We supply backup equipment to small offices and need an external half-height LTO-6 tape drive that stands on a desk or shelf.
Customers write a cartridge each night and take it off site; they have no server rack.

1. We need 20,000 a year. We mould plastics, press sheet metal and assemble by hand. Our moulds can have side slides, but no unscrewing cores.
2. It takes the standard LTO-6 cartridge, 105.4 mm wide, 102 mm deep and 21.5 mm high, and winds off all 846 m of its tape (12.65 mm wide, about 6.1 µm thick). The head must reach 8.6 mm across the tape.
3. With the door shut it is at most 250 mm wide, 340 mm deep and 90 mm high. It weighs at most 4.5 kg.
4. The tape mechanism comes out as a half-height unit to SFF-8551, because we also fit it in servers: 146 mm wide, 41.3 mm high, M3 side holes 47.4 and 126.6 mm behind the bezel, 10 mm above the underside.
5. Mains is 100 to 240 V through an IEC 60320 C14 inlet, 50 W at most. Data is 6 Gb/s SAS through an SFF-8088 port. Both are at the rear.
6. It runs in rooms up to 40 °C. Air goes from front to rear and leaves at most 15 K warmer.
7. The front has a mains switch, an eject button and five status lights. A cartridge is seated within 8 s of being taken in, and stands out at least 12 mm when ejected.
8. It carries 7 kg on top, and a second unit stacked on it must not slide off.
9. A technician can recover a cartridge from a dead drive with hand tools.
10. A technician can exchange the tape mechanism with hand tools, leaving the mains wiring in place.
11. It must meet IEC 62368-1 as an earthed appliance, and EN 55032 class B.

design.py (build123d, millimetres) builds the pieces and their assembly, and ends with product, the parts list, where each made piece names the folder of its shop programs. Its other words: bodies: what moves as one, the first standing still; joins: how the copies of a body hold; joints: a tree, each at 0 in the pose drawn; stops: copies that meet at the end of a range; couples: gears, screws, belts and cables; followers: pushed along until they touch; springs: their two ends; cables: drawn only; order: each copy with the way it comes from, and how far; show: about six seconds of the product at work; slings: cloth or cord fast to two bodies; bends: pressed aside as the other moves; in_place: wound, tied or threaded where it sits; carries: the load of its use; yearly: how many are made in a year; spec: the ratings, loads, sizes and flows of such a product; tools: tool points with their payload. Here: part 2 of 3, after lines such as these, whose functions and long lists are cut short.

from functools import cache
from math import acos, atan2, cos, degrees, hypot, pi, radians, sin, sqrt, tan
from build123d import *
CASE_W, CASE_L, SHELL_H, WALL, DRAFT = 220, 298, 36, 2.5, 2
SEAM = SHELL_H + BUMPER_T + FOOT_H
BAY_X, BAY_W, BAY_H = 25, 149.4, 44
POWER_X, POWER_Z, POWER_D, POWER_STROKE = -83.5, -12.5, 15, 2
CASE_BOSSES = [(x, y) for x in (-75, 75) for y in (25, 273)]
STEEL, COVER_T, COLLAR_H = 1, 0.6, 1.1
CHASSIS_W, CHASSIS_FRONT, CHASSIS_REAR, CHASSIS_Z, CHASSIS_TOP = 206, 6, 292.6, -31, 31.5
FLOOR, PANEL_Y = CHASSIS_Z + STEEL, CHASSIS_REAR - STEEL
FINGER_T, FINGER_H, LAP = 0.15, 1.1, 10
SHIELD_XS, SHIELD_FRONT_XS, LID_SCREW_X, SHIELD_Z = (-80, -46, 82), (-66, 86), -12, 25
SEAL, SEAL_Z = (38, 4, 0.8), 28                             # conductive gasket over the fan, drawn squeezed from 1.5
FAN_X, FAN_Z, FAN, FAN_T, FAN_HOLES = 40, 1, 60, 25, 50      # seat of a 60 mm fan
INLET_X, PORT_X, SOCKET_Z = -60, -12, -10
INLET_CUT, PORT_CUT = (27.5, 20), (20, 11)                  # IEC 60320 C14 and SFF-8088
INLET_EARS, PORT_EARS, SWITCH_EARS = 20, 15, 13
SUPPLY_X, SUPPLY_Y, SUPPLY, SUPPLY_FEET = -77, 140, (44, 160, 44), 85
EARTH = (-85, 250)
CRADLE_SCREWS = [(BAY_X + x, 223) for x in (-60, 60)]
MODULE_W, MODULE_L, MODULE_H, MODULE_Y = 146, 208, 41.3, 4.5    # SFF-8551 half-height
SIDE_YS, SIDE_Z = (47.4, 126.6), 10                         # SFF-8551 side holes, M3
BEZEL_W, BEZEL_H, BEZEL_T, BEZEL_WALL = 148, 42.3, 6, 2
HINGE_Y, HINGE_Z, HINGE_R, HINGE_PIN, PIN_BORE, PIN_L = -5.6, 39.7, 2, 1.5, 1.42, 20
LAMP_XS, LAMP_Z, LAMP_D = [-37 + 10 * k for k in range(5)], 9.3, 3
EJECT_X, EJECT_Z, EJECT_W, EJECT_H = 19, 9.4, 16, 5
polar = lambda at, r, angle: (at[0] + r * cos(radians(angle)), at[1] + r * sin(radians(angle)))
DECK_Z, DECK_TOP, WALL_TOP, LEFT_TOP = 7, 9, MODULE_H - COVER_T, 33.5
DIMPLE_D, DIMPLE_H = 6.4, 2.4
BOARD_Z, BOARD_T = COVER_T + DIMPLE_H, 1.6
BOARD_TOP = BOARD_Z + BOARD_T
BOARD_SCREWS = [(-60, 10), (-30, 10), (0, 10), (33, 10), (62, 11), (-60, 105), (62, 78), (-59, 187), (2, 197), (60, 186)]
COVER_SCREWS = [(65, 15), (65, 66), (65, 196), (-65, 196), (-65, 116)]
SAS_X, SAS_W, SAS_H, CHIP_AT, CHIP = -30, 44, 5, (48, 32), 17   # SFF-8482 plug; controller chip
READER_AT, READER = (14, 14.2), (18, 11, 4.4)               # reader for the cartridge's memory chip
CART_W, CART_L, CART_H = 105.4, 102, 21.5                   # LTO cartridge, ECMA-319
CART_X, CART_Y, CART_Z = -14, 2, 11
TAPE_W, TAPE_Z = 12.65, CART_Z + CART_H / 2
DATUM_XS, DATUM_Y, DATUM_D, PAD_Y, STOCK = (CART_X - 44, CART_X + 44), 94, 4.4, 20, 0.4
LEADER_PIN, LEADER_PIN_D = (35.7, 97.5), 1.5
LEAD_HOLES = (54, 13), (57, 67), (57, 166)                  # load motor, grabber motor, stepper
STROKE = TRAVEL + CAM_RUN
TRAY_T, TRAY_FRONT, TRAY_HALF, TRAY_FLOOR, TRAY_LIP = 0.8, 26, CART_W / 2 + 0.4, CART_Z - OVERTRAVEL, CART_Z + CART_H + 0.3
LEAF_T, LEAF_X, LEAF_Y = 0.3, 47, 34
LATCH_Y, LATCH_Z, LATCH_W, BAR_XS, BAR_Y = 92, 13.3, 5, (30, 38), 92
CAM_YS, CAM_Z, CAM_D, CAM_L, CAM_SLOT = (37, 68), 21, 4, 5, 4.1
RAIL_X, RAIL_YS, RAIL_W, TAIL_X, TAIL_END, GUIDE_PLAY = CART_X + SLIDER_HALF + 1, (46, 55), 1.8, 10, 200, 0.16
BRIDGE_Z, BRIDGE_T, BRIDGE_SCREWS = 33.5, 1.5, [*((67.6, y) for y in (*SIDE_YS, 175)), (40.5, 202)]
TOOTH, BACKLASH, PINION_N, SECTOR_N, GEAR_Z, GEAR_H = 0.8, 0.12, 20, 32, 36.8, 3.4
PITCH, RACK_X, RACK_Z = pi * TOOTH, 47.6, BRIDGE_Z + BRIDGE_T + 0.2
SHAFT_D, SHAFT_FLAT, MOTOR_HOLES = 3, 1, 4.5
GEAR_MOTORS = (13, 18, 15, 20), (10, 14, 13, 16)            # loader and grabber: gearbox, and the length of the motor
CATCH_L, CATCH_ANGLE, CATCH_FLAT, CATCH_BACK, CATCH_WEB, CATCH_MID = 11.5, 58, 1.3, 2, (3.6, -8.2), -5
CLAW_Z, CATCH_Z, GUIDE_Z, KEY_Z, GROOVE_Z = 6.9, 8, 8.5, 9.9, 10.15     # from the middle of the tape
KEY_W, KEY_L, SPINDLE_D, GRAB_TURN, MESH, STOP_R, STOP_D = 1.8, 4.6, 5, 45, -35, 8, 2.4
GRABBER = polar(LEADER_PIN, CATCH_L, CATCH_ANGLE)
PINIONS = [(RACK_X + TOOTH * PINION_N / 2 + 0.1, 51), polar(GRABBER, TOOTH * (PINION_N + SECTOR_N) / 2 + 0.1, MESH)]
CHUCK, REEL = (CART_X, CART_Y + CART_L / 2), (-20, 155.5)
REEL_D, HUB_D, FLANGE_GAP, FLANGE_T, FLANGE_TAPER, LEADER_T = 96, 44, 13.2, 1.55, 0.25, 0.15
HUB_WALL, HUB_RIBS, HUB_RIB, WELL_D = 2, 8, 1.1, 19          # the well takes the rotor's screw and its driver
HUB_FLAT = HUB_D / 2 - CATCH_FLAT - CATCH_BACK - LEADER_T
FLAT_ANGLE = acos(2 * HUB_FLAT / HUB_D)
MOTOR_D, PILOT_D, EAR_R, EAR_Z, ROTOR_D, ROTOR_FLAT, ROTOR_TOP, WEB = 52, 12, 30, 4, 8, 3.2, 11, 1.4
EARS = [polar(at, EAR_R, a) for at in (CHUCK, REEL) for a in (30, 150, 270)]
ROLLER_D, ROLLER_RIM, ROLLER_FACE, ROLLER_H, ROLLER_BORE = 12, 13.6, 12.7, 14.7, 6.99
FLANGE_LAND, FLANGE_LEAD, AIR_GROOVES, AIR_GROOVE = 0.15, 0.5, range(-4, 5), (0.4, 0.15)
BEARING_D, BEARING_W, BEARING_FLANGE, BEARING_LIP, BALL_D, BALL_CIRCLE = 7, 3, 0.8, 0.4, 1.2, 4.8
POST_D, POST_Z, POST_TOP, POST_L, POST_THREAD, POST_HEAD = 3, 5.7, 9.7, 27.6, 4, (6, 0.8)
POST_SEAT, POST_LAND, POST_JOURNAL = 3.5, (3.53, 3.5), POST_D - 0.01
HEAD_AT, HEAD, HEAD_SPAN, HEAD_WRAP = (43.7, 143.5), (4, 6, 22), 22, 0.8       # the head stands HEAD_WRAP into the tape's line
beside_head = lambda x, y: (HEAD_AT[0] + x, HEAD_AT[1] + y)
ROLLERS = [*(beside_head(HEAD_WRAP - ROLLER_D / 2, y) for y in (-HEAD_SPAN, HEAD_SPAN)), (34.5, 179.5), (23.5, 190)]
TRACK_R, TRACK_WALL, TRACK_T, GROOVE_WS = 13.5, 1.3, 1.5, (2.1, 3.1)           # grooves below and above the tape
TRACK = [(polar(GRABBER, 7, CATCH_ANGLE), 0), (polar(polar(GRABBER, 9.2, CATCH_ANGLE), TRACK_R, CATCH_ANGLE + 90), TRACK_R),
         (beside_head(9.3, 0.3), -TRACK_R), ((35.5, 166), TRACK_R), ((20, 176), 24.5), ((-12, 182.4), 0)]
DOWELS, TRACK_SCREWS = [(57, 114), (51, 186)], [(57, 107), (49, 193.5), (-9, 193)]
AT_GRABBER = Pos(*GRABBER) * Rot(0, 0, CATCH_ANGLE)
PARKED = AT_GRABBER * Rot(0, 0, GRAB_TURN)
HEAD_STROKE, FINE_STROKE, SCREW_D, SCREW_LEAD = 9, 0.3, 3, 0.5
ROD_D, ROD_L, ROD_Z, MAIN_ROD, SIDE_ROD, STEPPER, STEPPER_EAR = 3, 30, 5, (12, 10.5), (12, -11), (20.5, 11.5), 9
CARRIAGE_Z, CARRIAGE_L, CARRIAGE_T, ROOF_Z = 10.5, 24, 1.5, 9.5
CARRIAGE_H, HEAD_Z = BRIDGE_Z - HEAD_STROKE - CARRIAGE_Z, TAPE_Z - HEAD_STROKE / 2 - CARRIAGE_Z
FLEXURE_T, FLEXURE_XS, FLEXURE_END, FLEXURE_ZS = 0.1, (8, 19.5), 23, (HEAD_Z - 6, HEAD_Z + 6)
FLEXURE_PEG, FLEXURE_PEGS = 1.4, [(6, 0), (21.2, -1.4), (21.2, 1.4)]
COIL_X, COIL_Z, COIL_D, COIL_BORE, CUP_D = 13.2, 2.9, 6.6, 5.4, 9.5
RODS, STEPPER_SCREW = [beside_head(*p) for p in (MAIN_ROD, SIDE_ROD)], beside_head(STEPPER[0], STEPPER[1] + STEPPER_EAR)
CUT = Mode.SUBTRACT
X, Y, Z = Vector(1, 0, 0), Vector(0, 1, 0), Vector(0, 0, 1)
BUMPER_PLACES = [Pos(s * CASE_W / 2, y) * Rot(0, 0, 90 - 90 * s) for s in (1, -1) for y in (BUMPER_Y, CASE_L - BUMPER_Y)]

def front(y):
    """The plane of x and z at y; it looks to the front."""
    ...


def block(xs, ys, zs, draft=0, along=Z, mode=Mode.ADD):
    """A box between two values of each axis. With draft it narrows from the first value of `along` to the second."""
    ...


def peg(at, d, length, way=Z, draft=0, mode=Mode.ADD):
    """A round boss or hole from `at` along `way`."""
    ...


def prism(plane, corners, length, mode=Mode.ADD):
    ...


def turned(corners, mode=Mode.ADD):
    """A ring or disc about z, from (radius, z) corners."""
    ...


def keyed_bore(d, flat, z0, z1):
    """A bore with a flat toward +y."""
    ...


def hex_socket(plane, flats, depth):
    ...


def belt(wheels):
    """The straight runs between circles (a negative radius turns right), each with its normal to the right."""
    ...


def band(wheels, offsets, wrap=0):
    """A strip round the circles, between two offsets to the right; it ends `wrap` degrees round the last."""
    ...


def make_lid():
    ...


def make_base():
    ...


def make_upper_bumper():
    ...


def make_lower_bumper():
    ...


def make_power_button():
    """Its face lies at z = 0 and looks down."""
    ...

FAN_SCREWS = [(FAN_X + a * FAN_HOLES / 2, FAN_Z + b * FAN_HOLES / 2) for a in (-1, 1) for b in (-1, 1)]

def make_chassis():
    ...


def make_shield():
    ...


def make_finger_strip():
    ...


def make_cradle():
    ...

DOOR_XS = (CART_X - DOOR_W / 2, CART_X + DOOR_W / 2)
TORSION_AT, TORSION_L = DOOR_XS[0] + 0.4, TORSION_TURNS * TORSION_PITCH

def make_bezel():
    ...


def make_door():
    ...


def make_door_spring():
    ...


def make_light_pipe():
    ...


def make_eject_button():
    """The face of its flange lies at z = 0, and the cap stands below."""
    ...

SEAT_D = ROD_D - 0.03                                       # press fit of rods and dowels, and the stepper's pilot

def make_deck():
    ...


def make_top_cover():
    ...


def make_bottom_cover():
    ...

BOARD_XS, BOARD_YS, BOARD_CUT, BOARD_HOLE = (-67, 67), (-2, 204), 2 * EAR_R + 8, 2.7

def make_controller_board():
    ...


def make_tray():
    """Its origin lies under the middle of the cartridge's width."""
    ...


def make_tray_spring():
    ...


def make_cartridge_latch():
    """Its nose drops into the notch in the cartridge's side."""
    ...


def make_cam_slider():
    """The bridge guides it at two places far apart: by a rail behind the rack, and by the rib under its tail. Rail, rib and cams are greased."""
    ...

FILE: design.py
def gear_section(teeth):
    """Involute teeth, with a gap toward +x."""
    r = TOOTH * teeth / 2
    base, root, tip = r * cos(radians(20)), r - 1.25 * TOOTH, r + TOOTH
    involute = lambda radius: tan(acos(min(base / radius, 1))) - acos(min(base / radius, 1))
    with BuildSketch() as section:
        with BuildLine():
            for mid in ((k + 0.5) * 360 / teeth for k in range(teeth)):
                flank = lambda radius, s, mid=mid: polar((0, 0), radius, mid + s * degrees((PITCH / 2 - BACKLASH) / (2 * r) + involute(r) - involute(radius)))
                for s in (-1, 1):
                    Line(flank(root, s), flank(base, s))
                    ThreePointArc(flank(base, s), flank(r, s), flank(tip, s))
                Line(flank(tip, -1), flank(tip, 1))
                Line(flank(root, 1), flank(root, -1, mid + 360 / teeth))
        make_face()
    return section.sketch


def make_pinion():
    with BuildPart() as pinion:
        extrude(gear_section(PINION_N), GEAR_H, Z)
        keyed_bore(SHAFT_D + 0.06, SHAFT_FLAT + 0.03, 0, GEAR_H)
    return pinion.part

def make_grabber():
    """A toothed sector on a spindle, whose slot turns the catch by its upper key."""
    with BuildPart() as grabber:
        with BuildSketch(Plane.XY.offset(GEAR_Z)):
            add(gear_section(SECTOR_N), rotation=MESH)
            Polygon((0, 0), *(polar((0, 0), 20, MESH + k * 360 / SECTOR_N) for k in (-2, 2, 6)), align=None, mode=Mode.INTERSECT)
            Circle(SPINDLE_D / 2 + 1)
        extrude(amount=GEAR_H)
        peg((0, 0, GEAR_Z), SPINDLE_D, GEAR_Z - TAPE_Z - GUIDE_Z, -Z)
        peg((0, 0, GEAR_Z + GEAR_H), 2.6, 6, -Z, 2, CUT)
        peg((*polar((0, 0), STOP_R, MESH + 20), GEAR_Z), STOP_D, GEAR_Z - BRIDGE_Z - 0.3, -Z)
        with Locations(Rot(0, 0, CATCH_ANGLE + GRAB_TURN)):
            block((-3, 3), (-KEY_W / 2 - 0.06, KEY_W / 2 + 0.06), (TAPE_Z, TAPE_Z + GROOVE_Z), mode=CUT)
    return grabber.part


def make_catch():
    """The half-moon at the leader's end. Its claws give 0.1 to snap over the leader pin, above and below the tape.
    A post and a key run in the grooves, and its back rounds off the reel's hub."""
    (nose, tail), r = CATCH_WEB, HUB_D / 2
    back = lambda x: (x, r - CATCH_BACK - sqrt(r ** 2 - (x - CATCH_MID) ** 2))
    jaw = [(1.2, CATCH_FLAT), (0.82, 0.75), (0.82, -0.76), (-0.8, -0.76), (-0.8, 0.2), (-0.58, 0.62), (-1.1, 1.4), (-2, 1.4), (-2, -0.8), (-1.3, -2), (1.8, -2)]
    claw = [(tail + 0.5, CATCH_FLAT), *((x - CATCH_L, y) for x, y in jaw), (tail + 0.5, -1.7)]
    with BuildPart() as catch:
        with BuildSketch():
            with BuildLine():
                Polyline(back(nose), (nose, CATCH_FLAT - 0.6), (nose - 0.6, CATCH_FLAT), (tail, CATCH_FLAT), back(tail))
                ThreePointArc(back(tail), back(CATCH_MID), back(nose))
            make_face()
        extrude(amount=CATCH_Z, both=True, taper=0.5)
        for s in (-1, 1):
            prism(Plane.XY.offset(s * CLAW_Z), claw, s * (CATCH_Z - CLAW_Z))
        with BuildSketch(Plane.XY.offset(CATCH_Z)):
            SlotOverall(KEY_L, KEY_W)
        extrude(amount=KEY_Z - CATCH_Z)
        peg((0, 0, -CATCH_Z), KEY_W, KEY_Z - CATCH_Z, -Z)
    return catch.part


@cache
def leader_wheels():
    """The circles on which the film's inner face lies."""
    on_catch = [(tuple((PARKED * Pos(x, CATCH_FLAT - 4)).position)[:2], -4 - LEADER_T) for x in (CATCH_MID, CATCH_WEB[0])]
    rollers = [(p, ROLLER_D / 2 + 0.02) for p in ROLLERS]
    return [*on_catch, rollers[0], (beside_head(40, 0), -40.05 - LEADER_T), *rollers[1:], (REEL, HUB_D / 2)]


def landing_angle():
    """Where the catch comes to lie on the hub; the leader crosses the flat once, and half again, as a chord."""
    wheels, runs = leader_wheels(), belt(leader_wheels())
    length = sum((b - a).length for a, b, _ in runs) + sum(abs(r) * radians(a[2].get_angle(b[2])) for (_, r), a, b in zip(wheels[1:], runs, runs[1:]))
    short_cut = 1.5 * HUB_D * (FLAT_ANGLE - sin(FLAT_ANGLE))
    return degrees(atan2(runs[-1][2].Y, runs[-1][2].X) - (length + short_cut) / (HUB_D / 2 + LEADER_T / 2))


def make_leader():
    """Its ends are bonded to the catch and to the hub."""
    with BuildPart() as film:
        extrude(band(leader_wheels(), (0, LEADER_T), 90), TAPE_W / 2, both=True)
    return film.part

def guide(height, groove):
    """A rib on z = 0. Its groove leads catch and leader pin from the cartridge to the reel's hub, clear of rollers and head."""
    floor, half, (_, end, out) = height - GROOVE_Z + GUIDE_Z, groove / 2, belt(TRACK)[-1]
    wall, mouth = half + TRACK_WALL, Plane(end, x_dir=Z.cross(out), z_dir=Z)
    both_sides = lambda edge: edge + [(x, -y) for x, y in reversed(edge)]
    with BuildPart() as rib:
        loft([Pos(0, 0, z) * band(TRACK, (-w, w)).face() for z, w in ((0, wall), (height, wall - height * tan(radians(1))))], ruled=True)
        with BuildSketch(mouth):
            Polygon(*both_sides([(-9, 0.3 - wall), (0, -4.4)]), align=None)
        extrude(amount=height, taper=1)
        with Locations(AT_GRABBER):
            block((-8, 8), (-4.2, 4.2), (0, height), 1)
        block((0, CART_X + CART_W / 2 + 0.68), (0, CART_Y + CART_L + 0.78), (height, 0), 1, mode=CUT)
        extrude(Pos(0, 0, floor) * band(TRACK, (-half, half)), height, Z, mode=CUT)
        with Locations(AT_GRABBER):                                                         # only the pin goes on to the cartridge
            pin, key = LEADER_PIN_D / 2 + 0.08, KEY_W / 2 + 0.08
            prism(Plane.XY.offset(floor), both_sides([(-9, pin), (-0.6, pin), (-0.3, key), (4.2, key), (7, half)]), height, CUT)
        funnel = [Wire.make_polygon([mouth.from_local_coords((x, s * y, z)) for s, z in ((-1, height), (1, height), (1, low), (-1, low))])
                  for x, y, low in ((-7, half, floor), (0, 3, floor - 0.8))]
        add(Solid.make_loft(funnel, ruled=True), mode=CUT)
    return rib.part


def dowel_holes():
    with Locations(DOWELS[0]):
        Circle(ROD_D / 2 + 0.03)
    with Locations(DOWELS[1]):
        SlotOverall(ROD_D + 0.7, ROD_D + 0.06, rotation=95)


PARKING_FINGER = [(0.68, -0.65), (0.68, -4.3), (14, -4.3), (14, -3.5), (2.6, -3.5), (2.6, -1.1), (1, -0.4)]


def make_track():
    """The lower groove. A spring finger parks the catch by its post, between solid walls that bear the snap of its claws."""
    top, face = DECK_TOP + TRACK_T, TAPE_Z - GUIDE_Z
    with BuildPart() as track:
        add(Pos(0, 0, DECK_TOP) * guide(face - DECK_TOP, GROOVE_WS[0]))
        for lug in ([(42, 102), (61.5, 102), (61.5, 119), (49, 124), (45, 113)], [(45, 180), (55.5, 182), (53.5, 197.5), (37, 194)],
                    [(0, 191.5), (-6, 197.5), (-13.5, 195.5), (-12, 187), (-6, 187)]):
            prism(Plane.XY.offset(DECK_TOP), lug, TRACK_T)
        with Locations(AT_GRABBER):
            block((0.1, 14), (-5.3, -2.5), (face, DECK_TOP), 1, mode=CUT)
            block((0.1, 3.4), (-3, 0.4), (face, DECK_TOP), 1, mode=CUT)
            block((13.9, 16), (-5.4, -2.4), (DECK_TOP, face), 1)
            prism(Plane.XY.offset(top), PARKING_FINGER, face - top)
        with BuildSketch(Plane.XY.offset(DECK_TOP)):
            dowel_holes()
            with Locations(*TRACK_SCREWS):
                Circle(1.45)
        extrude(amount=TRACK_T, mode=CUT)
    return track.part


def make_bridge():
    top, corner = BRIDGE_Z + BRIDGE_T, (CART_X + CART_W / 2 + 0.6, CART_Y + CART_L + 0.7)
    rail = RAIL_X - RAIL_W / 2 + 0.03, RAIL_X + RAIL_W / 2 - 0.03
    with BuildPart() as bridge:
        with BuildSketch(Plane.XY.offset(BRIDGE_Z)) as plate:
            Polygon((45.8, 40), (70.4, 40), (70.4, 58), (58.5, 61), (58.5, 71), (70.4, 74), (70.4, 181), (58, 188), (58, 205), (5, 205), (-17, 187), (-10, 176.5), (5, 182),
                    (5, 160), (31, 150), (31, corner[1]), corner, (corner[0], 97.5), (45.8, 95), (45.8, 60), (rail[0], 57), (rail[0], 44), align=None)
            fillet(plate.vertices(), 1)
        extrude(amount=BRIDGE_T)
        add(Pos(0, 0, BRIDGE_Z) * guide(BRIDGE_Z - TAPE_Z - GUIDE_Z, GROOVE_WS[1]).mirror(Plane.XY))
        peg((*GRABBER, top), SPINDLE_D + 2.2, GEAR_Z - 0.05 - top, Z, 2)
        block(rail, RAIL_YS, (top, top + 2.9))                                              # guides of the slider
        for s in (-1, 1):
            inner = TAIL_X + s * (RAIL_W + GUIDE_PLAY) / 2
            block((inner, inner + s * 1.5), (TAIL_END - STROKE - 4, TAIL_END + 1), (top, top + 2.9))
        peg((*GRABBER, TAPE_Z), SPINDLE_D + 0.1, MODULE_H, mode=CUT)
        with BuildSketch(Plane.XY.offset(BRIDGE_Z)):
            motor_holes = [(x, y + s * MOTOR_HOLES) for x, y in PINIONS for s in (-1, 1)]
            for places, d in ((BRIDGE_SCREWS, 2.9), (RODS, ROD_D + 0.3), (PINIONS, 4.1), (motor_holes, 1.8), (ROLLERS, 8.5)):
                with Locations(*places):
                    Circle(d / 2)
            dowel_holes()
            with Locations(beside_head(HEAD[0] / 2, 0)):
                RectangleRounded(HEAD[0] + 1.2, HEAD[1] + 1.2, 0.5)
            SlotArc(Edge.make_circle(STOP_R, Plane(GRABBER), MESH + 20 - GRAB_TURN - 6, MESH + 20 - 0.7), STOP_D + 0.2)
        extrude(amount=BRIDGE_T, mode=CUT)
    return bridge.part


def make_chuck():
    """z = 0 is the end of the rotor."""
    with BuildPart() as chuck:
        turned([(1.45, WEB), (1.45, 0), (ROTOR_FLAT, 0), (ROTOR_FLAT, -1.6), (18, -1.6), (17.9, 0.9), (14.5, 0.9), (14.5, -0.2), (6, -0.2), (6, WEB)])
        keyed_bore(ROTOR_D + 0.05, ROTOR_FLAT + 0.03, -1.6, 0)
        with PolarLocations(0, 60):                                                         # face teeth of the LTO reel hub
            prism(Plane.YZ.offset(15), [(-0.7, 0.9), (0.7, 0.9), (0.2, 1.8), (-0.2, 1.8)], 2.8)
    return chuck.part


def make_reel():
    """z = 0 is the end of the rotor. The flanges lie close to the tape. The catch and the leader pin come in through an involute slot in each,
    and land on the flat toward +x; a second slot balances the first. Ribs brace the hub against the pressure of the pack."""
    r, rim, floor, (low, high) = HUB_D / 2, REEL_D / 2, 0.4, (TAPE_Z - ROTOR_TOP + s * FLANGE_GAP / 2 for s in (-1, 1))
    top = high + FLANGE_T
    involute = lambda start: [polar((0, 0), r * hypot(1, t), degrees(start + t - atan2(t, 1))) for t in (0, 1.4, 2.1)]
    with BuildPart() as reel:
        turned([(1.45, 0), (ROTOR_FLAT, 0), (ROTOR_FLAT, -1.6), (5.6, -1.6), (5.7, floor - FLANGE_T), (r - 0.1, floor - FLANGE_T), (r, low - FLANGE_T), (rim, low - FLANGE_T),
                (rim, low - FLANGE_TAPER), (r, low), (r, high), (rim, high + FLANGE_TAPER), (rim, top), (1.45, top)])
        with BuildSketch(mode=Mode.PRIVATE) as slot:
            with BuildLine():
                leading, trailing = involute(FLAT_ANGLE), involute(-FLAT_ANGLE)
                ThreePointArc(*leading)
                ThreePointArc(*trailing)
                RadiusArc(leading[2], trailing[2], rim + 3)
                Line(leading[0], trailing[0])
            make_face()
        with BuildSketch() as outline:
            Circle(rim)
            add(slot.sketch, rotation=180, mode=CUT)
            Circle(r)
            add(slot.sketch, mode=CUT)
            fillet([v for v in outline.vertices() if hypot(v.X, v.Y) > rim - 1 and abs(v.Y) > 1], 1.5)
        extrude(amount=2 * top, both=True, mode=Mode.INTERSECT)
        with BuildSketch(Plane.XY.offset(top)) as pockets:
            Circle(r - HUB_WALL)
            with Locations((HUB_FLAT - HUB_WALL + r, 0)):
                Rectangle(HUB_D, HUB_D, mode=CUT)
            Circle(WELL_D / 2 + HUB_WALL, mode=CUT)
            with PolarLocations(r / 2, HUB_RIBS):
                Rectangle(r, HUB_RIB, mode=CUT)
            fillet(pockets.vertices(), 1.2)
            Circle(WELL_D / 2)
        extrude(amount=floor - top, taper=0.7, mode=CUT)
        fillet([e for e in reel.edges() if abs(e.center().Z - floor) < 0.01 and WELL_D / 4 < hypot(e.center().X, e.center().Y) < r - HUB_WALL], 0.7)
        turned([(1.45, 0), (5.6, 0), (5.5, WEB), (1.45, WEB)])
        keyed_bore(ROTOR_D + 0.05, ROTOR_FLAT + 0.03, -1.6, 0)
    return reel.part


def make_roller():
    """Tapered flanges lead the tape in, and fine grooves bleed the air from under it."""
    r, edge, (w, depth) = ROLLER_D / 2, ROLLER_FACE / 2, AIR_GROOVE
    side = [(ROLLER_BORE / 2, ROLLER_H / 2), (ROLLER_RIM / 2, ROLLER_H / 2), (ROLLER_RIM / 2, edge + FLANGE_LEAD), (r + FLANGE_LAND, edge), (r, edge)]
    with BuildPart() as roller:
        turned(side + [(x, -z) for x, z in reversed(side)])
        with Locations(*[(0, 0, z) for z in AIR_GROOVES]):
            turned([(r - depth, -w / 2), (r + 1, -w / 2), (r + 1, w / 2), (r - depth, w / 2)], CUT)
    return roller.part


def make_roller_post():
    """Only its land is tight in the deck; the bearings slide on the journal."""
    (land, length), (head, thick), neck = POST_LAND, POST_HEAD, POST_L - POST_THREAD
    with BuildPart() as post:
        turned([(0, -thick), (head / 2, -thick), (head / 2, 0), (land / 2, 0), (land / 2, length), (POST_JOURNAL / 2, length + 0.5),
                (POST_JOURNAL / 2, neck), (POST_D / 2, neck), (POST_D / 2, POST_L), (0, POST_L)])
    return post.part


SEAT_Z = ROLLER_H / 2 + BEARING_FLANGE + BEARING_LIP           # from the tape's middle to the end of a bearing
SPRING_D, SPRING_WIRE, SPRING_L, SPRING_FREE = 4.3, 0.45, TAPE_Z - SEAT_Z - POST_TOP, 5.2
BIAS_D, BIAS_WIRE, BIAS_L, BIAS_FREE = 4.6, 0.3, BRIDGE_Z - CARRIAGE_Z - CARRIAGE_T, 33


def make_roller_spring():
    """It presses through both bearings to the nut, and so preloads them."""
    return make_round(SPRING_D, SPRING_L, SPRING_D - 2 * SPRING_WIRE)


def make_carriage_spring():
    """It takes up the play of the lead screw and of the carriage's bore."""
    return make_round(BIAS_D, BIAS_L, BIAS_D - 2 * BIAS_WIRE)


def make_carriage():
    """The coarse stage: a stepper's lead screw sets it to a servo band, and holds it there without power. Rods and screw are greased."""
    top, (low, high), half = ROOF_Z + CARRIAGE_T, FLEXURE_ZS, HEAD[1] / 2 + 0.2
    with BuildPart() as carriage:
        prism(Plane.XY.offset(ROOF_Z), [(6.1, -4), (7.8, -13), (10, -15.3), (14, -15.3), (CARRIAGE_L, -4), (CARRIAGE_L, 13), (22, 15), (8.6, 13.8), (6.1, 4)], CARRIAGE_T)
        peg((COIL_X, 0, ROOF_Z), CUP_D + 2.7, 1.2, -Z)                                      # half-round seat of the magnet
        block((0, COIL_X), (-7, 7), (ROOF_Z, 0), mode=CUT)
        peg((COIL_X, 0, ROOF_Z), CUP_D + 0.05, 1.2, -Z, mode=CUT)
        for zs in ((ROOF_Z, low), (top, high)):
            block((FLEXURE_XS[1], FLEXURE_END), (-half, half), zs, 0.6)
        with Locations(*FLEXURE_PEGS[1:]):
            peg((0, 0, low), FLEXURE_PEG, 0.6, -Z)
            peg((0, 0, high), FLEXURE_PEG, 0.6)
        for at, d, length in ((MAIN_ROD, 5.8, ROOF_Z), (SIDE_ROD, 7.6, ROOF_Z), (STEPPER, 6, 1)):
            peg((*at, ROOF_Z), d, length, -Z, 0.6)
        with Locations(MAIN_ROD, STEPPER):
            peg((0, 0, top), 5.8, CARRIAGE_H - top, Z, 1)
        peg((*MAIN_ROD, 0), ROD_D + 0.02, CARRIAGE_H, mode=CUT)
        peg((*STEPPER, 0), SCREW_D, CARRIAGE_H, mode=CUT)
        peg((*SIDE_ROD, top), BIAS_D + 0.6, top - CARRIAGE_T, -Z, 0.6, CUT)
        with BuildSketch(), Locations(SIDE_ROD):                                            # the second rod only keeps it from turning
            SlotOverall(ROD_D + 0.4, ROD_D + 0.06, rotation=90)
        extrude(amount=CARRIAGE_T, mode=CUT)
    return carriage.part


def make_head_holder():
    """The fine stage: it hangs on two flexures, and the voice coil moves it without friction to follow the track."""
    (low, high), back, tip, pad, nose = FLEXURE_ZS, HEAD[0] + 1.6, COIL_X + COIL_D / 2, FLEXURE_XS[0], ROOF_Z + CARRIAGE_T + FINE_STROKE
    with BuildPart() as holder:
        prism(front(HEAD[1] / 2), [(HEAD[0], low), (pad, low), (pad, COIL_Z - 1.4), (tip, COIL_Z - 1.4), (tip, COIL_Z), (back, COIL_Z),
                                   (back, nose), (pad, nose), (pad, high), (HEAD[0], high)], HEAD[1])
        peg((COIL_X, 0, COIL_Z), COIL_BORE - 0.05, 0.8)
        peg((*FLEXURE_PEGS[0], low), FLEXURE_PEG, 0.6, -Z)
        peg((*FLEXURE_PEGS[0], high), FLEXURE_PEG, 0.6)
    return holder.part


def make_flexure():
    with BuildPart() as leaf:
        with BuildSketch():
            with Locations(((HEAD[0] + 0.2 + FLEXURE_END) / 2, 0)):
                RectangleRounded(FLEXURE_END - HEAD[0] - 0.2, HEAD[1], 0.5)
            with Locations(*FLEXURE_PEGS):
                Circle(FLEXURE_PEG / 2 + 0.025, mode=CUT)
        extrude(amount=FLEXURE_T)
    return leaf.part


# Bought parts
def make_screw(d, length, head=None):
    across, high = head or {1.6: (3.2, 1.3), 2.5: (5, 2.1), 3: (5.6, 2.4)}[d]
    with BuildPart() as screw:
        peg((0, 0, 0), across, high)
        fillet(screw.edges().sort_by(Axis.Z)[-1], high * 0.55)
        for a, b in ((0.25, 0.06), (0.06, 0.25)):
            block((-a * across, a * across), (-b * across, b * across), (high / 2, high), mode=CUT)
        peg((0, 0, 0), d, length, -Z)
    return screw.part


def make_button_screw():
    with BuildPart() as screw:
        turned([(0, -4), (1.5, -4), (1.5, 0), (2.85, 0), (2.85, 0.4), (1.4, 1.65), (0, 1.65)])
        hex_socket(Plane.XY.offset(0.6), 2, 2)
    return screw.part


def make_nut(d, flats, high):
    with BuildPart() as nut:
        with BuildSketch():
            RegularPolygon(flats / 2, 6, major_radius=False)
            Circle(d / 2, mode=CUT)
        extrude(amount=high)
    return nut.part


def make_round(d, length, bore=0):
    with BuildPart() as rod:
        peg((0, 0, 0), d, length)
        if bore:
            peg((0, 0, 0), bore, length, mode=CUT)
    return rod.part


def make_slab(w, l, h):
    with BuildPart() as slab:
        Box(w, l, h, align=(Align.CENTER, Align.CENTER, Align.MIN))
    return slab.part


def make_outer_ring():
    with BuildPart() as ring:
        turned([(2.2, -BEARING_W + BEARING_FLANGE), (BEARING_D / 2, -BEARING_W + BEARING_FLANGE), (BEARING_D / 2, 0), (4.05, 0), (4.05, BEARING_FLANGE), (2.2, BEARING_FLANGE)])
        with Locations((0, 0, BEARING_FLANGE - BEARING_W / 2)):
            Torus(BALL_CIRCLE / 2, BALL_D / 2 + 0.02, mode=CUT)
    return ring.part


def make_inner_ring():
    """With the row of balls."""
    with BuildPart() as ring, Locations((0, 0, BEARING_FLANGE - BEARING_W / 2)):
        Cylinder(2.15, BEARING_W + 2 * BEARING_LIP)
        Torus(BALL_CIRCLE / 2, BALL_D / 2)
        Hole(POST_D / 2)
    return ring.part


def make_reel_stator():
    with BuildPart() as motor:
        peg((0, 0, 1), MOTOR_D, DECK_Z - 1.2)
        with BuildSketch(Plane.XY.offset(EAR_Z)):
            with PolarLocations(EAR_R - 3, 3, 30):
                SlotCenterToCenter(6, 6)
            with PolarLocations(EAR_R, 3, 30):
                Circle(1.4, mode=CUT)
        extrude(amount=-0.8)
        peg((0, 0, DECK_Z - 0.2), PILOT_D - 0.03, 2)
        peg((0, 0, 2), ROTOR_D + 0.1, 7, mode=CUT)
        peg((0, 0, 1), 4.5, 1, mode=CUT)
    return motor.part


def make_reel_rotor():
    with BuildPart() as rotor:
        peg((0, 0, 2), ROTOR_D, ROTOR_TOP - 2)
        block((-4, 4), (ROTOR_FLAT, 5), (ROTOR_TOP - 1.8, ROTOR_TOP), mode=CUT)
        peg((0, 0, ROTOR_TOP), 2.5, 6, -Z, mode=CUT)
        hex_socket(Plane.XY.offset(2), 2.5, 2)
    return rotor.part


def make_gear_motor(w, l, h, length):
    """A hex key turns the worm; the loader's is reached through the bezel's louvres."""
    with BuildPart() as motor:
        block((-w / 2, w / 2), (-l / 2, l / 2), (-h, 0))
        peg((0, -l / 2, -h / 2), w - 0.5, length, -Y)
        hex_socket(Plane((0, -l / 2 - length, -h / 2), z_dir=Y), 1.5, 2)
        peg((0, 0, 0), 4, 0.7)
        peg((0, 0, -4), SHAFT_D + 0.1, 5, mode=CUT)
        for s in (-1, 1):
            peg((0, s * MOTOR_HOLES, 0), 1.6, 3, -Z, mode=CUT)
    return motor.part


def make_gear_shaft():
    with BuildPart() as shaft:
        peg((0, 0, -4), SHAFT_D, 4 + GEAR_Z + GEAR_H - BRIDGE_Z)
        block((-2, 2), (SHAFT_FLAT, 2), (GEAR_Z - BRIDGE_Z, 10), mode=CUT)
        block((-0.3, 0.3), (-2, 2), (GEAR_Z + GEAR_H - BRIDGE_Z - 0.8, 10), mode=CUT)
    return shaft.part


def make_stepper():
    with BuildPart() as motor:
        peg((0, 0, 0), 10, 9)
        peg((0, 0, 0), SEAT_D - 0.05, 1.5, -Z)
        with BuildSketch(), Locations((0, STEPPER_EAR / 2)):
            SlotCenterToCenter(STEPPER_EAR, 6, rotation=90)
        extrude(amount=TRACK_T)
        peg((0, STEPPER_EAR, 0), 2.9, TRACK_T, mode=CUT)
        peg((0, 0, 5), SCREW_D + 0.1, 4, mode=CUT)
    return motor.part


def make_coil_magnet():
    """It hangs from z = 0; the coil has 0.35 of air on each side."""
    pole, ring, rim = COIL_BORE / 2 - 0.35, COIL_D / 2 + 0.35, COIL_Z + FINE_STROKE - ROOF_Z
    with BuildPart() as cup:
        turned([(0, 0), (CUP_D / 2, 0), (CUP_D / 2, rim), (ring, rim), (ring, -1.3), (pole, -1.3), (pole, rim + 1), (0, rim + 1)])
    return cup.part


def make_bay_gasket():
    """It is stuck round the module, and drawn free: the chassis's front wall squeezes it by 1."""
    half, side = MODULE_W / 2, 3.5
    with BuildPart() as gasket:
        block((-half - side, half + side), (0, side), (-side, MODULE_H + side))
        prism(front(side), [(-half, 0), (half, 0), (half, DECK_Z), (half - 0.4, MODULE_H), (-half, MODULE_H)], side, CUT)
    return gasket.part


def make_head():
    with BuildPart() as head:
        block((0, HEAD[0]), (-HEAD[1] / 2, HEAD[1] / 2), (-HEAD[2] / 2, HEAD[2] / 2))
        chamfer(head.edges().filter_by(Axis.Z).group_by(Axis.X)[0], 1.5)
    return head.part


def make_cartridge():
    right, rear = CART_X + CART_W / 2, CART_Y + CART_L
    with BuildPart() as cartridge:
        block((right - CART_W, right), (CART_Y, rear), (CART_Z, CART_Z + CART_H))
        fillet(cartridge.edges().filter_by(Axis.Z), 2)
        chamfer(cartridge.edges().filter_by(Axis.X).group_by(Axis.Y)[-1], 0.8)
        block((right - 7.5, right), (79, rear), (CART_Z + 2, CART_Z + CART_H - 2), mode=CUT)
        with Locations(Pos(*LEADER_PIN) * Rot(0, 0, CATCH_ANGLE)):
            prism(Plane.XY.offset(CART_Z + 0.9), [(0, -1), (2, -1), (9, -2.5), (9, 2.5), (2, 1), (0, 1)], CART_H - 1.8, CUT)
        peg((*LEADER_PIN, CART_Z + 1), LEADER_PIN_D, CART_H - 2)
        block((right - CART_W, right - CART_W + 3), (LATCH_Y - 6, LATCH_Y + 1.47), (CART_Z, CART_Z + 10), mode=CUT)
        block((CART_X + BAR_XS[0] - 1, CART_X + BAR_XS[1] + 1), (BAR_Y - 3, rear), (CART_Z, CART_Z + 4), mode=CUT)
        peg((*CHUCK, CART_Z), 38, 1.8, mode=CUT)
        peg((*CHUCK, CART_Z), 9, 4, mode=CUT)
        with BuildSketch(Plane.XY.offset(CART_Z)):
            with Locations((DATUM_XS[0], DATUM_Y)):
                SlotOverall(6, DATUM_D + 0.2)
            with Locations((DATUM_XS[1], DATUM_Y)):
                Circle(DATUM_D / 2 + 0.1)
        extrude(amount=2.2, mode=CUT)
    return cartridge.part

def make_push_switch(w, depth, h, ears=0):
    """Its face lies at y = 0, round the plunger."""
    with BuildPart() as switch:
        block((-w / 2, w / 2), (0, depth), (-h / 2, h / 2))
        if ears:
            block((-ears - 3.5, ears + 3.5), (0, 1), (-4, 4))
            for s in (-1, 1):
                peg((s * ears, 0, 0), 3.4, 1, Y, mode=CUT)
        block((-1.7, 1.7), (0, depth / 2), (-1.7, 1.7), mode=CUT)
    return switch.part


def make_eject_switch():
    with BuildPart() as switch:
        add(make_push_switch(7.4, 3.5, 6.4))
        for x in (-3.7, 3.3):                                                               # bracket, soldered through the board
            prism(Plane.YZ.offset(x), [(0, -4), (6, -4), (6, -2), (3.5, 2), (0, 2)], 0.4)
    return switch.part


def make_supply():
    w, l, h = SUPPLY
    with BuildPart() as supply:
        block((-w / 2, w / 2), (-l / 2, l / 2), (0, h))
        block((-12, 12), (-SUPPLY_FEET - 5, SUPPLY_FEET + 5), (0, 1))
        for s in (-1, 1):
            peg((0, s * SUPPLY_FEET, 0), 3.4, 1, mode=CUT)
            block((-12, 12), (s * l / 2, s * (l / 2 + 1.5)), (26, 36))                      # mains and output connectors
    return supply.part


def make_fan():
    with BuildPart() as fan:
        with BuildSketch():
            RectangleRounded(FAN, FAN, 4)
            Circle(FAN / 2 - 1.2, mode=CUT)
            with GridLocations(FAN_HOLES, FAN_HOLES, 2, 2):
                Circle(1.75, mode=CUT)
        extrude(amount=FAN_T)
        peg((0, 0, 0), 26, 2)
        with PolarLocations(0, 4, 45):
            block((12, FAN / 2), (-1.2, 1.2), (0, 2))
        peg((0, 0, 2), 4, 10)
    return fan.part


def make_impeller():
    with BuildPart() as impeller:
        peg((0, 0, 2.2), 26, FAN_T - 3.2)
        peg((0, 0, 2.2), 4.1, 9.8, mode=CUT)
        with PolarLocations(0, 7):
            prism(Plane.YZ.offset(10), [(-6.5, 4), (-5, 4), (6.5, FAN_T - 2), (5, FAN_T - 2)], 17.3)
    return impeller.part


def make_inlet():
    """IEC 60320 C14; the back of its flange lies at y = 0."""
    with BuildPart() as inlet:
        with BuildSketch(Plane.XZ):
            RectangleRounded(INLET_CUT[0] - 0.3, INLET_CUT[1] - 0.3, 1)
        extrude(amount=22)
        with BuildSketch(Plane.XZ):
            RectangleRounded(2 * INLET_EARS + 8, 22.5, 4)
            with GridLocations(2 * INLET_EARS, 0, 2, 1):
                Circle(1.7, mode=CUT)
        extrude(amount=-2.5)
        w, h = 24.25 / 2, 16.3 / 2
        prism(front(2.5), [(-w, -h), (w, -h), (w, h - 4.5), (w - 4.5, h), (4.5 - w, h), (-w, h - 4.5)], 17, CUT)
        for x, z, tip in ((-7, -2, -2.5), (7, -2, -2.5), (0, 2, 0.5)):
            block((x - 1, x + 1), (-28, tip), (z - 2, z + 2))
    return inlet.part


def make_sas_port():
    """SFF-8088; its ears bear at y = 0."""
    with BuildPart() as port:
        block((0.2 - PORT_CUT[0] / 2, PORT_CUT[0] / 2 - 0.2), (-32, 3), (0.3 - PORT_CUT[1] / 2, PORT_CUT[1] / 2 - 0.3))
        block((-PORT_EARS - 4, PORT_EARS + 4), (-4, 0), (-5, 5))
        block((-9, 9), (-20, 3), (-4.3, 4.3), mode=CUT)
        for s in (-1, 1):
            peg((s * PORT_EARS, 0, 0), 3, 4, -Y, mode=CUT)
    return port.part


def make_drive_socket():
    with BuildPart() as socket:
        block((-SAS_W / 2, SAS_W / 2), (0, 9), (0, SAS_H))
        block((2 - SAS_W / 2, SAS_W / 2 - 2), (4, 9), (0.8, SAS_H - 0.8), mode=CUT)
    return socket.part


def make_drive_plug():
    with BuildPart() as plug:
        block((2 - SAS_W / 2, SAS_W / 2 - 2), (4, 9), (0.78, SAS_H - 0.78))
        block((-SAS_W / 2, SAS_W / 2), (9, 22), (-1, SAS_H + 1))
    return plug.part


def make_grommet():
    with BuildPart() as grommet:
        turned([(1.5, -0.6), (3.2, -0.6), (3.2, 0), (2.25, 0), (2.5, 2), (3.2, 2), (3.2, 2.6), (1.5, 2.6)])
    return grommet.part


def make_earth_tag():
    with BuildPart() as tag:
        peg((0, 0, 0), 8, 0.8)
        block((0, 13), (-2, 2), (0, 0.8))
        block((7, 13), (-2, 2), (0, 3.5))
        peg((0, 0, 0), 4.3, 0.8, mode=CUT)
    return tag.part


CASE = Pos(0, 0, SEAM)
MODULE = CASE * Pos(BAY_X, MODULE_Y, -MODULE_H / 2)
aim = lambda at, way: Location(Plane(at, z_dir=way))
TO_REAR = Rot(-90, 0, 0)
FINGER_PLACES = [*(Pos(x, CHASSIS_FRONT + 2.2, CHASSIS_TOP - FINGER_H) for x in range(-80, 81, 40)),
                 *(Location(Plane((s * CHASSIS_W / 2, y, CHASSIS_TOP - 0.5), Y * -s, X * s)) for s in (-1, 1) for y in range(40, 261, 55))]
BEARING_PLACES = [Pos(*p, TAPE_Z) * Rot(a, 0, 0) * Pos(0, 0, ROLLER_H / 2) for p in ROLLERS for a in (0, 180)]
CAM_PLACES = [aim((CART_X + s * TRAY_HALF, y, CAM_Z), X * s) for s in (1, -1) for y in reversed(CAM_YS)]
PINION_PLACES = [Pos(*p) * Rot(0, 0, a) for p, a in zip(PINIONS, (0, MESH + 180 / PINION_N))]
POSITIONER, LEAD_SCREW_L = MODULE * Pos(*HEAD_AT, CARRIAGE_Z), 19
ON_REEL = Pos(*REEL) * Rot(0, 0, landing_angle())

if __name__ == "__main__":
    m3x4, m3x5, m3x6, m25x5, m25x6 = (make_screw(*size) for size in ((3, 4), (3, 5), (3, 6), (2.5, 5), (2.5, 6)))
    upper, lower, fingers, leaf = make_upper_bumper(), make_lower_bumper(), make_finger_strip(), make_tray_spring()
    roller, post, spring, outer, inner = make_roller(), make_roller_post(), make_roller_spring(), make_outer_ring(), make_inner_ring()
    stator, rotor, shaft, flexure = make_reel_stator(), make_reel_rotor(), make_gear_shaft(), make_flexure()
    assembly = Compound(children=[
        CASE * make_base(),  # Base-1
        CASE * make_lid(),  # Lid-1
        *[CASE * p * upper for p in BUMPER_PLACES],  # Upper bumper
        *[CASE * p * lower for p in BUMPER_PLACES],  # Lower bumper
        CASE * Pos(POWER_X, -1, POWER_Z) * TO_REAR * make_power_button(),  # Power button-1
        CASE * make_chassis(),  # Chassis-1
        CASE * make_shield(),  # Shield-1
        *[CASE * p * fingers for p in FINGER_PLACES],  # Finger strip
        CASE * Pos(BAY_X, 0) * make_cradle(),  # Cradle-1
        CASE * Pos(POWER_X, CHASSIS_FRONT + STEEL, POWER_Z) * make_push_switch(16, 24, 14, SWITCH_EARS),  # Power switch-1
        CASE * Pos(POWER_X, 2, POWER_Z) * TO_REAR * make_slab(3.3, 3.3, 15),  # Power plunger-1
        CASE * Pos(SUPPLY_X, SUPPLY_Y, FLOOR) * make_supply(),  # Power supply-1
        CASE * Pos(FAN_X, PANEL_Y, FAN_Z) * Rot(90, 0, 0) * make_fan(),  # Fan-1
        CASE * Pos(FAN_X, PANEL_Y, FAN_Z) * Rot(90, 0, 0) * make_impeller(),  # Fan impeller-1
        CASE * Pos(INLET_X, CHASSIS_REAR, SOCKET_Z) * make_inlet(),  # Mains inlet-1
        CASE * Pos(PORT_X, PANEL_Y, SOCKET_Z) * make_sas_port(),  # SAS port-1
        CASE * Pos(*EARTH, CHASSIS_Z) * make_round(4, 10),  # Earth stud-1
        *[CASE * Pos(*EARTH, FLOOR + z) * make_round(8, 1.5, 4.3) for z in (0, 2.3)],  # Toothed washer
        CASE * Pos(*EARTH, FLOOR + 1.5) * make_earth_tag(),  # Earth tag-1
        CASE * Pos(*EARTH, FLOOR + 3.8) * make_nut(4, 7, 3.2),  # Earth nut-1
        *[CASE * aim((x, y, 3.2 - SHELL_H), -Z) * m3x6 for x, y in CASE_BOSSES],  # Case screw
        CASE * aim((LID_SCREW_X, CHASSIS_REAR + COVER_T + 2, SHIELD_Z), Y) * m3x6,  # Case screw
        *[CASE * aim((INLET_X + s * INLET_EARS, CHASSIS_REAR + 2.5, SOCKET_Z), Y) * m3x6 for s in (-1, 1)],  # Case screw
        *[CASE * aim((PORT_X + s * PORT_EARS, CHASSIS_REAR, SOCKET_Z), Y) * m3x6 for s in (-1, 1)],  # Case screw
        *[CASE * aim((POWER_X + s * SWITCH_EARS, CHASSIS_FRONT + STEEL + 1, POWER_Z), Y) * m3x4 for s in (-1, 1)],  # Chassis screw
        *[CASE * Pos(SUPPLY_X, SUPPLY_Y + s * SUPPLY_FEET, FLOOR + 1) * m3x4 for s in (-1, 1)],  # Chassis screw
        *[CASE * Pos(x, y, FLOOR + STEEL) * m3x4 for x, y in CRADLE_SCREWS],  # Chassis screw
        *[CASE * aim((x, CHASSIS_REAR + COVER_T, SHIELD_Z), Y) * m3x4 for x in SHIELD_XS],  # Chassis screw
        *[CASE * aim((x, CHASSIS_FRONT - COVER_T, SHIELD_Z), -Y) * make_button_screw() for x in SHIELD_FRONT_XS],  # Shield screw
        *[CASE * aim((x, CHASSIS_REAR, z), Y) * make_screw(4.2, 9.5, (8, 3.5)) for x, z in FAN_SCREWS],  # Fan screw
        CASE * Pos(FAN_X, CHASSIS_REAR, SEAL_Z) * TO_REAR * make_slab(*SEAL),  # Rear gasket-1
        *[MODULE * aim((s * (MODULE_W / 2 + STEEL), y, SIDE_Z), X * s) * m3x5 for s in (-1, 1) for y in SIDE_YS],  # Module screw
        MODULE * make_deck(),  # Deck-1
        *[MODULE * Pos(*p, DECK_Z) * make_grommet() for p in LEAD_HOLES],  # Grommet
        MODULE * make_top_cover(),  # Top cover-1
        MODULE * make_bottom_cover(),  # Bottom cover-1
        MODULE * Pos(0, CHASSIS_FRONT - MODULE_Y) * make_bay_gasket(),  # Bay gasket-1
        MODULE * make_bezel(),  # Bezel-1
        MODULE * make_door(),  # Door-1
        *[MODULE * aim((x, HINGE_Y, HINGE_Z), X) * make_round(HINGE_PIN, PIN_L) for x in (-BEZEL_W / 2, DOOR_XS[1] - 6)],  # Door pin
        MODULE * Pos(TORSION_AT, HINGE_Y, HINGE_Z) * make_door_spring(),  # Door spring-1
        MODULE * make_light_pipe(),  # Light pipe-1
        MODULE * Pos(EJECT_X, BEZEL_WALL - BEZEL_T, EJECT_Z) * TO_REAR * make_eject_button(),  # Eject button-1
        MODULE * Pos(0, 0, BOARD_Z) * make_controller_board(),  # Controller board-1
        MODULE * Pos(EJECT_X, BOARD_YS[0], BOARD_TOP + 4) * make_eject_switch(),  # Eject switch-1
        MODULE * Pos(EJECT_X, BOARD_YS[0] - 0.6, BOARD_TOP + 4) * TO_REAR * make_slab(3.3, 3.3, 2),  # Eject plunger-1
        *[MODULE * Pos(x, 0, BOARD_TOP) * make_slab(2, 1.25, 0.8) for x in LAMP_XS],  # Status LED
        MODULE * Pos(*CHIP_AT, BOARD_TOP) * make_slab(CHIP, CHIP, 1.6),  # Controller chip-1
        MODULE * Pos(*CHIP_AT, BOARD_TOP + 1.6) * make_slab(CHIP, CHIP, DECK_Z - BOARD_TOP - 1.6),  # Thermal pad-1
        MODULE * Pos(*READER_AT, BOARD_TOP) * make_slab(*READER),  # Memory reader-1
        MODULE * Pos(SAS_X, MODULE_L - 9, BOARD_TOP) * make_drive_socket(),  # Drive connector-1
        MODULE * Pos(SAS_X, MODULE_L - 9, BOARD_TOP) * make_drive_plug(),  # Drive lead plug-1
        MODULE * Pos(CART_X, 0) * make_tray(),  # Tray-1
        *[MODULE * Pos(CART_X + s * LEAF_X, LEAF_Y, TRAY_LIP + TRAY_T) * leaf for s in (-1, 1)],  # Tray spring
        MODULE * Pos(CART_X, LATCH_Y, LATCH_Z) * make_cartridge_latch(),  # Cartridge latch-1
        *[MODULE * p * make_round(CAM_D, CAM_L) for p in CAM_PLACES],  # Tray pin
        MODULE * make_cam_slider(),  # Cam slider-1
        MODULE * make_bridge(),  # Bridge-1
        MODULE * make_track(),  # Track-1
        *[MODULE * Pos(*p, ROD_Z) * make_round(ROD_D, ROD_L) for p in DOWELS],  # Dowel
        MODULE * Pos(*PINIONS[0], BRIDGE_Z) * make_gear_motor(*GEAR_MOTORS[0]),  # Load motor-1
        MODULE * PINION_PLACES[0] * Pos(0, 0, BRIDGE_Z) * shaft,  # Load motor shaft-1
        MODULE * Pos(*PINIONS[1], BRIDGE_Z) * make_gear_motor(*GEAR_MOTORS[1]),  # Grabber motor-1
        MODULE * PINION_PLACES[1] * Pos(0, 0, BRIDGE_Z) * shaft,  # Grabber motor shaft-1
        *[MODULE * Pos(x, y + s * MOTOR_HOLES, BRIDGE_Z + BRIDGE_T) * make_screw(1.6, 4) for x, y in PINIONS for s in (-1, 1)],  # Motor screw
        *[MODULE * p * Pos(0, 0, GEAR_Z) * make_pinion() for p in PINION_PLACES],  # Pinion
        MODULE * Pos(*GRABBER) * make_grabber(),  # Grabber-1
        MODULE * PARKED * Pos(0, 0, TAPE_Z) * make_catch(),  # Catch-1
        MODULE * Pos(0, 0, TAPE_Z) * make_leader(),  # Leader-1
        *[MODULE * Pos(*p) * stator for p in (CHUCK, REEL)],  # Reel motor
        *[MODULE * p * rotor for p in (Pos(*CHUCK), ON_REEL)],  # Reel motor rotor
        MODULE * Pos(*CHUCK, ROTOR_TOP) * make_chuck(),  # Chuck-1
        MODULE * Pos(*CHUCK, ROTOR_TOP - 0.2) * make_round(28, 1.5, 12.1),  # Chuck magnet-1
        MODULE * ON_REEL * Pos(0, 0, ROTOR_TOP) * make_reel(),  # Reel-1
        *[MODULE * Pos(*p, TAPE_Z) * roller for p in ROLLERS],  # Roller
        *[MODULE * Pos(*p, POST_Z) * post for p in ROLLERS],  # Roller post
        *[MODULE * Pos(*p, POST_TOP) * spring for p in ROLLERS],  # Roller spring
        *[MODULE * Pos(*p, TAPE_Z + SEAT_Z) * make_nut(3, 5.5, 2.4) for p in ROLLERS],  # Roller nut
        *[MODULE * p * outer for p in BEARING_PLACES],  # Bearing outer ring
        *[MODULE * p * inner for p in BEARING_PLACES],  # Bearing inner ring
        *[MODULE * Pos(*p, ROD_Z) * make_round(ROD_D, ROD_L) for p in RODS],  # Guide rod
        MODULE * Pos(*beside_head(*STEPPER), DECK_TOP) * make_stepper(),  # Stepper-1
        MODULE * Pos(*beside_head(*STEPPER), DECK_TOP + 5) * make_round(SCREW_D, LEAD_SCREW_L),  # Lead screw-1
        POSITIONER * make_carriage(),  # Carriage-1
        POSITIONER * Pos(*SIDE_ROD, CARRIAGE_T) * make_carriage_spring(),  # Carriage spring-1
        *[POSITIONER * Pos(0, 0, z) * flexure for z in (FLEXURE_ZS[0] - FLEXURE_T, FLEXURE_ZS[1])],  # Flexure
        POSITIONER * make_head_holder(),  # Head holder-1
        POSITIONER * Pos(0, 0, HEAD_Z) * make_head(),  # Tape head-1
        POSITIONER * Pos(COIL_X, 0, ROOF_Z) * make_coil_magnet(),  # Voice coil magnet-1
        POSITIONER * Pos(COIL_X, 0, COIL_Z) * make_round(COIL_D, 4.7, COIL_BORE),  # Voice coil-1
        *[MODULE * aim((*p, EAR_Z - 0.8), -Z) * m25x5 for p in EARS],  # Short screw
        *[MODULE * Pos(*p, BRIDGE_Z + BRIDGE_T) * m25x5 for p in BRIDGE_SCREWS],  # Short screw
        *[MODULE * Pos(*p, MODULE_H - DIMPLE_H) * m25x5 for p in COVER_SCREWS],  # Short screw

        *[MODULE * Pos(*p, DECK_TOP + TRACK_T) * m25x5 for p in (*TRACK_SCREWS, STEPPER_SCREW)],  # Short screw
        *[MODULE * Pos(*p, ROTOR_TOP + WEB) * m25x5 for p in (CHUCK, REEL)],  # Rotor screw

        *[MODULE * aim((*p, DIMPLE_H), -Z) * m25x6 for p in BOARD_SCREWS],  # Board screw
        MODULE * make_cartridge(),  # Cartridge-1
    ])

case = lambda x, y, z: list((CASE * Pos(x, y, z)).position)
module = lambda x, y, z: list((MODULE * Pos(x, y, z)).position)
copies = lambda name, *numbers: [f"{name}-{n}" for n in numbers]
made = lambda name, material, finish, **more: {name: {"folder": name.lower().replace(" ", "_"), "material": material, "finish": finish, **more}}
bought = lambda name, what, finish="zinc steel", **more: {name: {"bought": what, "finish": finish, **more}}
tapped = lambda d, pitch, *ends: [{"male": False, "d": d, "pitch": pitch, "from": a, "to": b} for a, b in ends]
put = lambda names, way, travel=60, **more: {"put": [names] if isinstance(names, str) else names, "from": way, "travel": travel, **more}
group = lambda name, first, *steps: {"group": name, "steps": [{"put": [first]}, *steps]}
hinge = lambda name, body, at, axis=Z, **more: {"name": name, "type": "hinge", "on": "frame", "moves": body, "at": at, "axis": axis, **more}
slide = lambda name, on, body, at, axis, travel, **more: {"name": name, "type": "slide", "on": on, "moves": body, "at": at, "axis": axis, "range": [0, travel], **more}
BLACK, GREY, ZINC, SHEET = "#1d1d20 plastic", "#55585c rubber", "zinc steel", "galvanised steel DX51D"
POWER_SWITCH, EJECT_SWITCH = "latching push switch 250 V 3 A", "right-angle tactile switch 6 x 6"
FAN_UNIT, REEL_MOTOR = "fan 60 x 25 12 V 2.4 W 24 CFM 60 Pa", "flat brushless motor with current-mode driver and encoder 12 V 12 W 70 mNm"
LOAD_MOTOR = "self-locking worm gear motor 5 V 1 W 7 rpm 0.4 Nm, with a clutch that slips at 0.5 Nm"
GRAB_MOTOR = "self-locking worm gear motor 5 V 0.5 W 25 rpm 0.05 Nm, with a clutch that slips at 0.06 Nm"
VOICE_COIL, BEARING = "voice coil actuator 5 V 1 W 0.6 N", "flanged ball bearing F683 3 x 7 x 3, wide inner ring"
STEPPER_UNIT = "stepper motor 10 mm 5 V 1 W 2 mNm, with lead screw M3"
MOTOR_THREADS = tapped(1.6, 0.35, *(([0, y, 0], [0, y, -3]) for y in (-MOTOR_HOLES, MOTOR_HOLES)))
LOAD_TURN, HOOK_TURN, DOOR_SWING = degrees(STROKE / (TOOTH * PINION_N / 2)), GRAB_TURN * SECTOR_N / PINION_N, 185.7
BAND_TURN = 360 * HEAD_STROKE / SCREW_LEAD
FOUR, EIGHT = range(1, 5), range(1, 9)

# Wiring
lead = lambda d, colour, frame, *stops, first="frame": {"d": d, "finish": f"{colour} plastic",
                                                        "through": [["frame" if k else first, frame(*at), way] for k, (at, way) in enumerate(stops)]}
INLET_REAR, SWITCH_REAR, PLUG_Z = CHASSIS_REAR - 28, CHASSIS_FRONT + STEEL + 24, BOARD_Z - 0.9
MAINS_Y, OUTPUT_Y, TERMINAL_Z, OVER_SUPPLY = SUPPLY_Y - SUPPLY[1] / 2 - 1.5, SUPPLY_Y + SUPPLY[1] / 2 + 1.5, FLOOR + 31, FLOOR + SUPPLY[2] + 5
drive_plug = lambda dx: (BAY_X + SAS_X + dx, MODULE_Y + MODULE_L + 13, BOARD_TOP + (SAS_H - MODULE_H) / 2)
down_to = lambda plug, hole, dx: [*(((hole[0] + dx, hole[1], z), -Z) for z in (DECK_TOP + 1, BOARD_Z + 0.5)), ((plug[0] + dx, plug[1], PLUG_Z), Vector(plug) - Vector(hole))]
over_supply = lambda x: [((x, y, OVER_SUPPLY), -Y) for y in (OUTPUT_Y, MAINS_Y)]
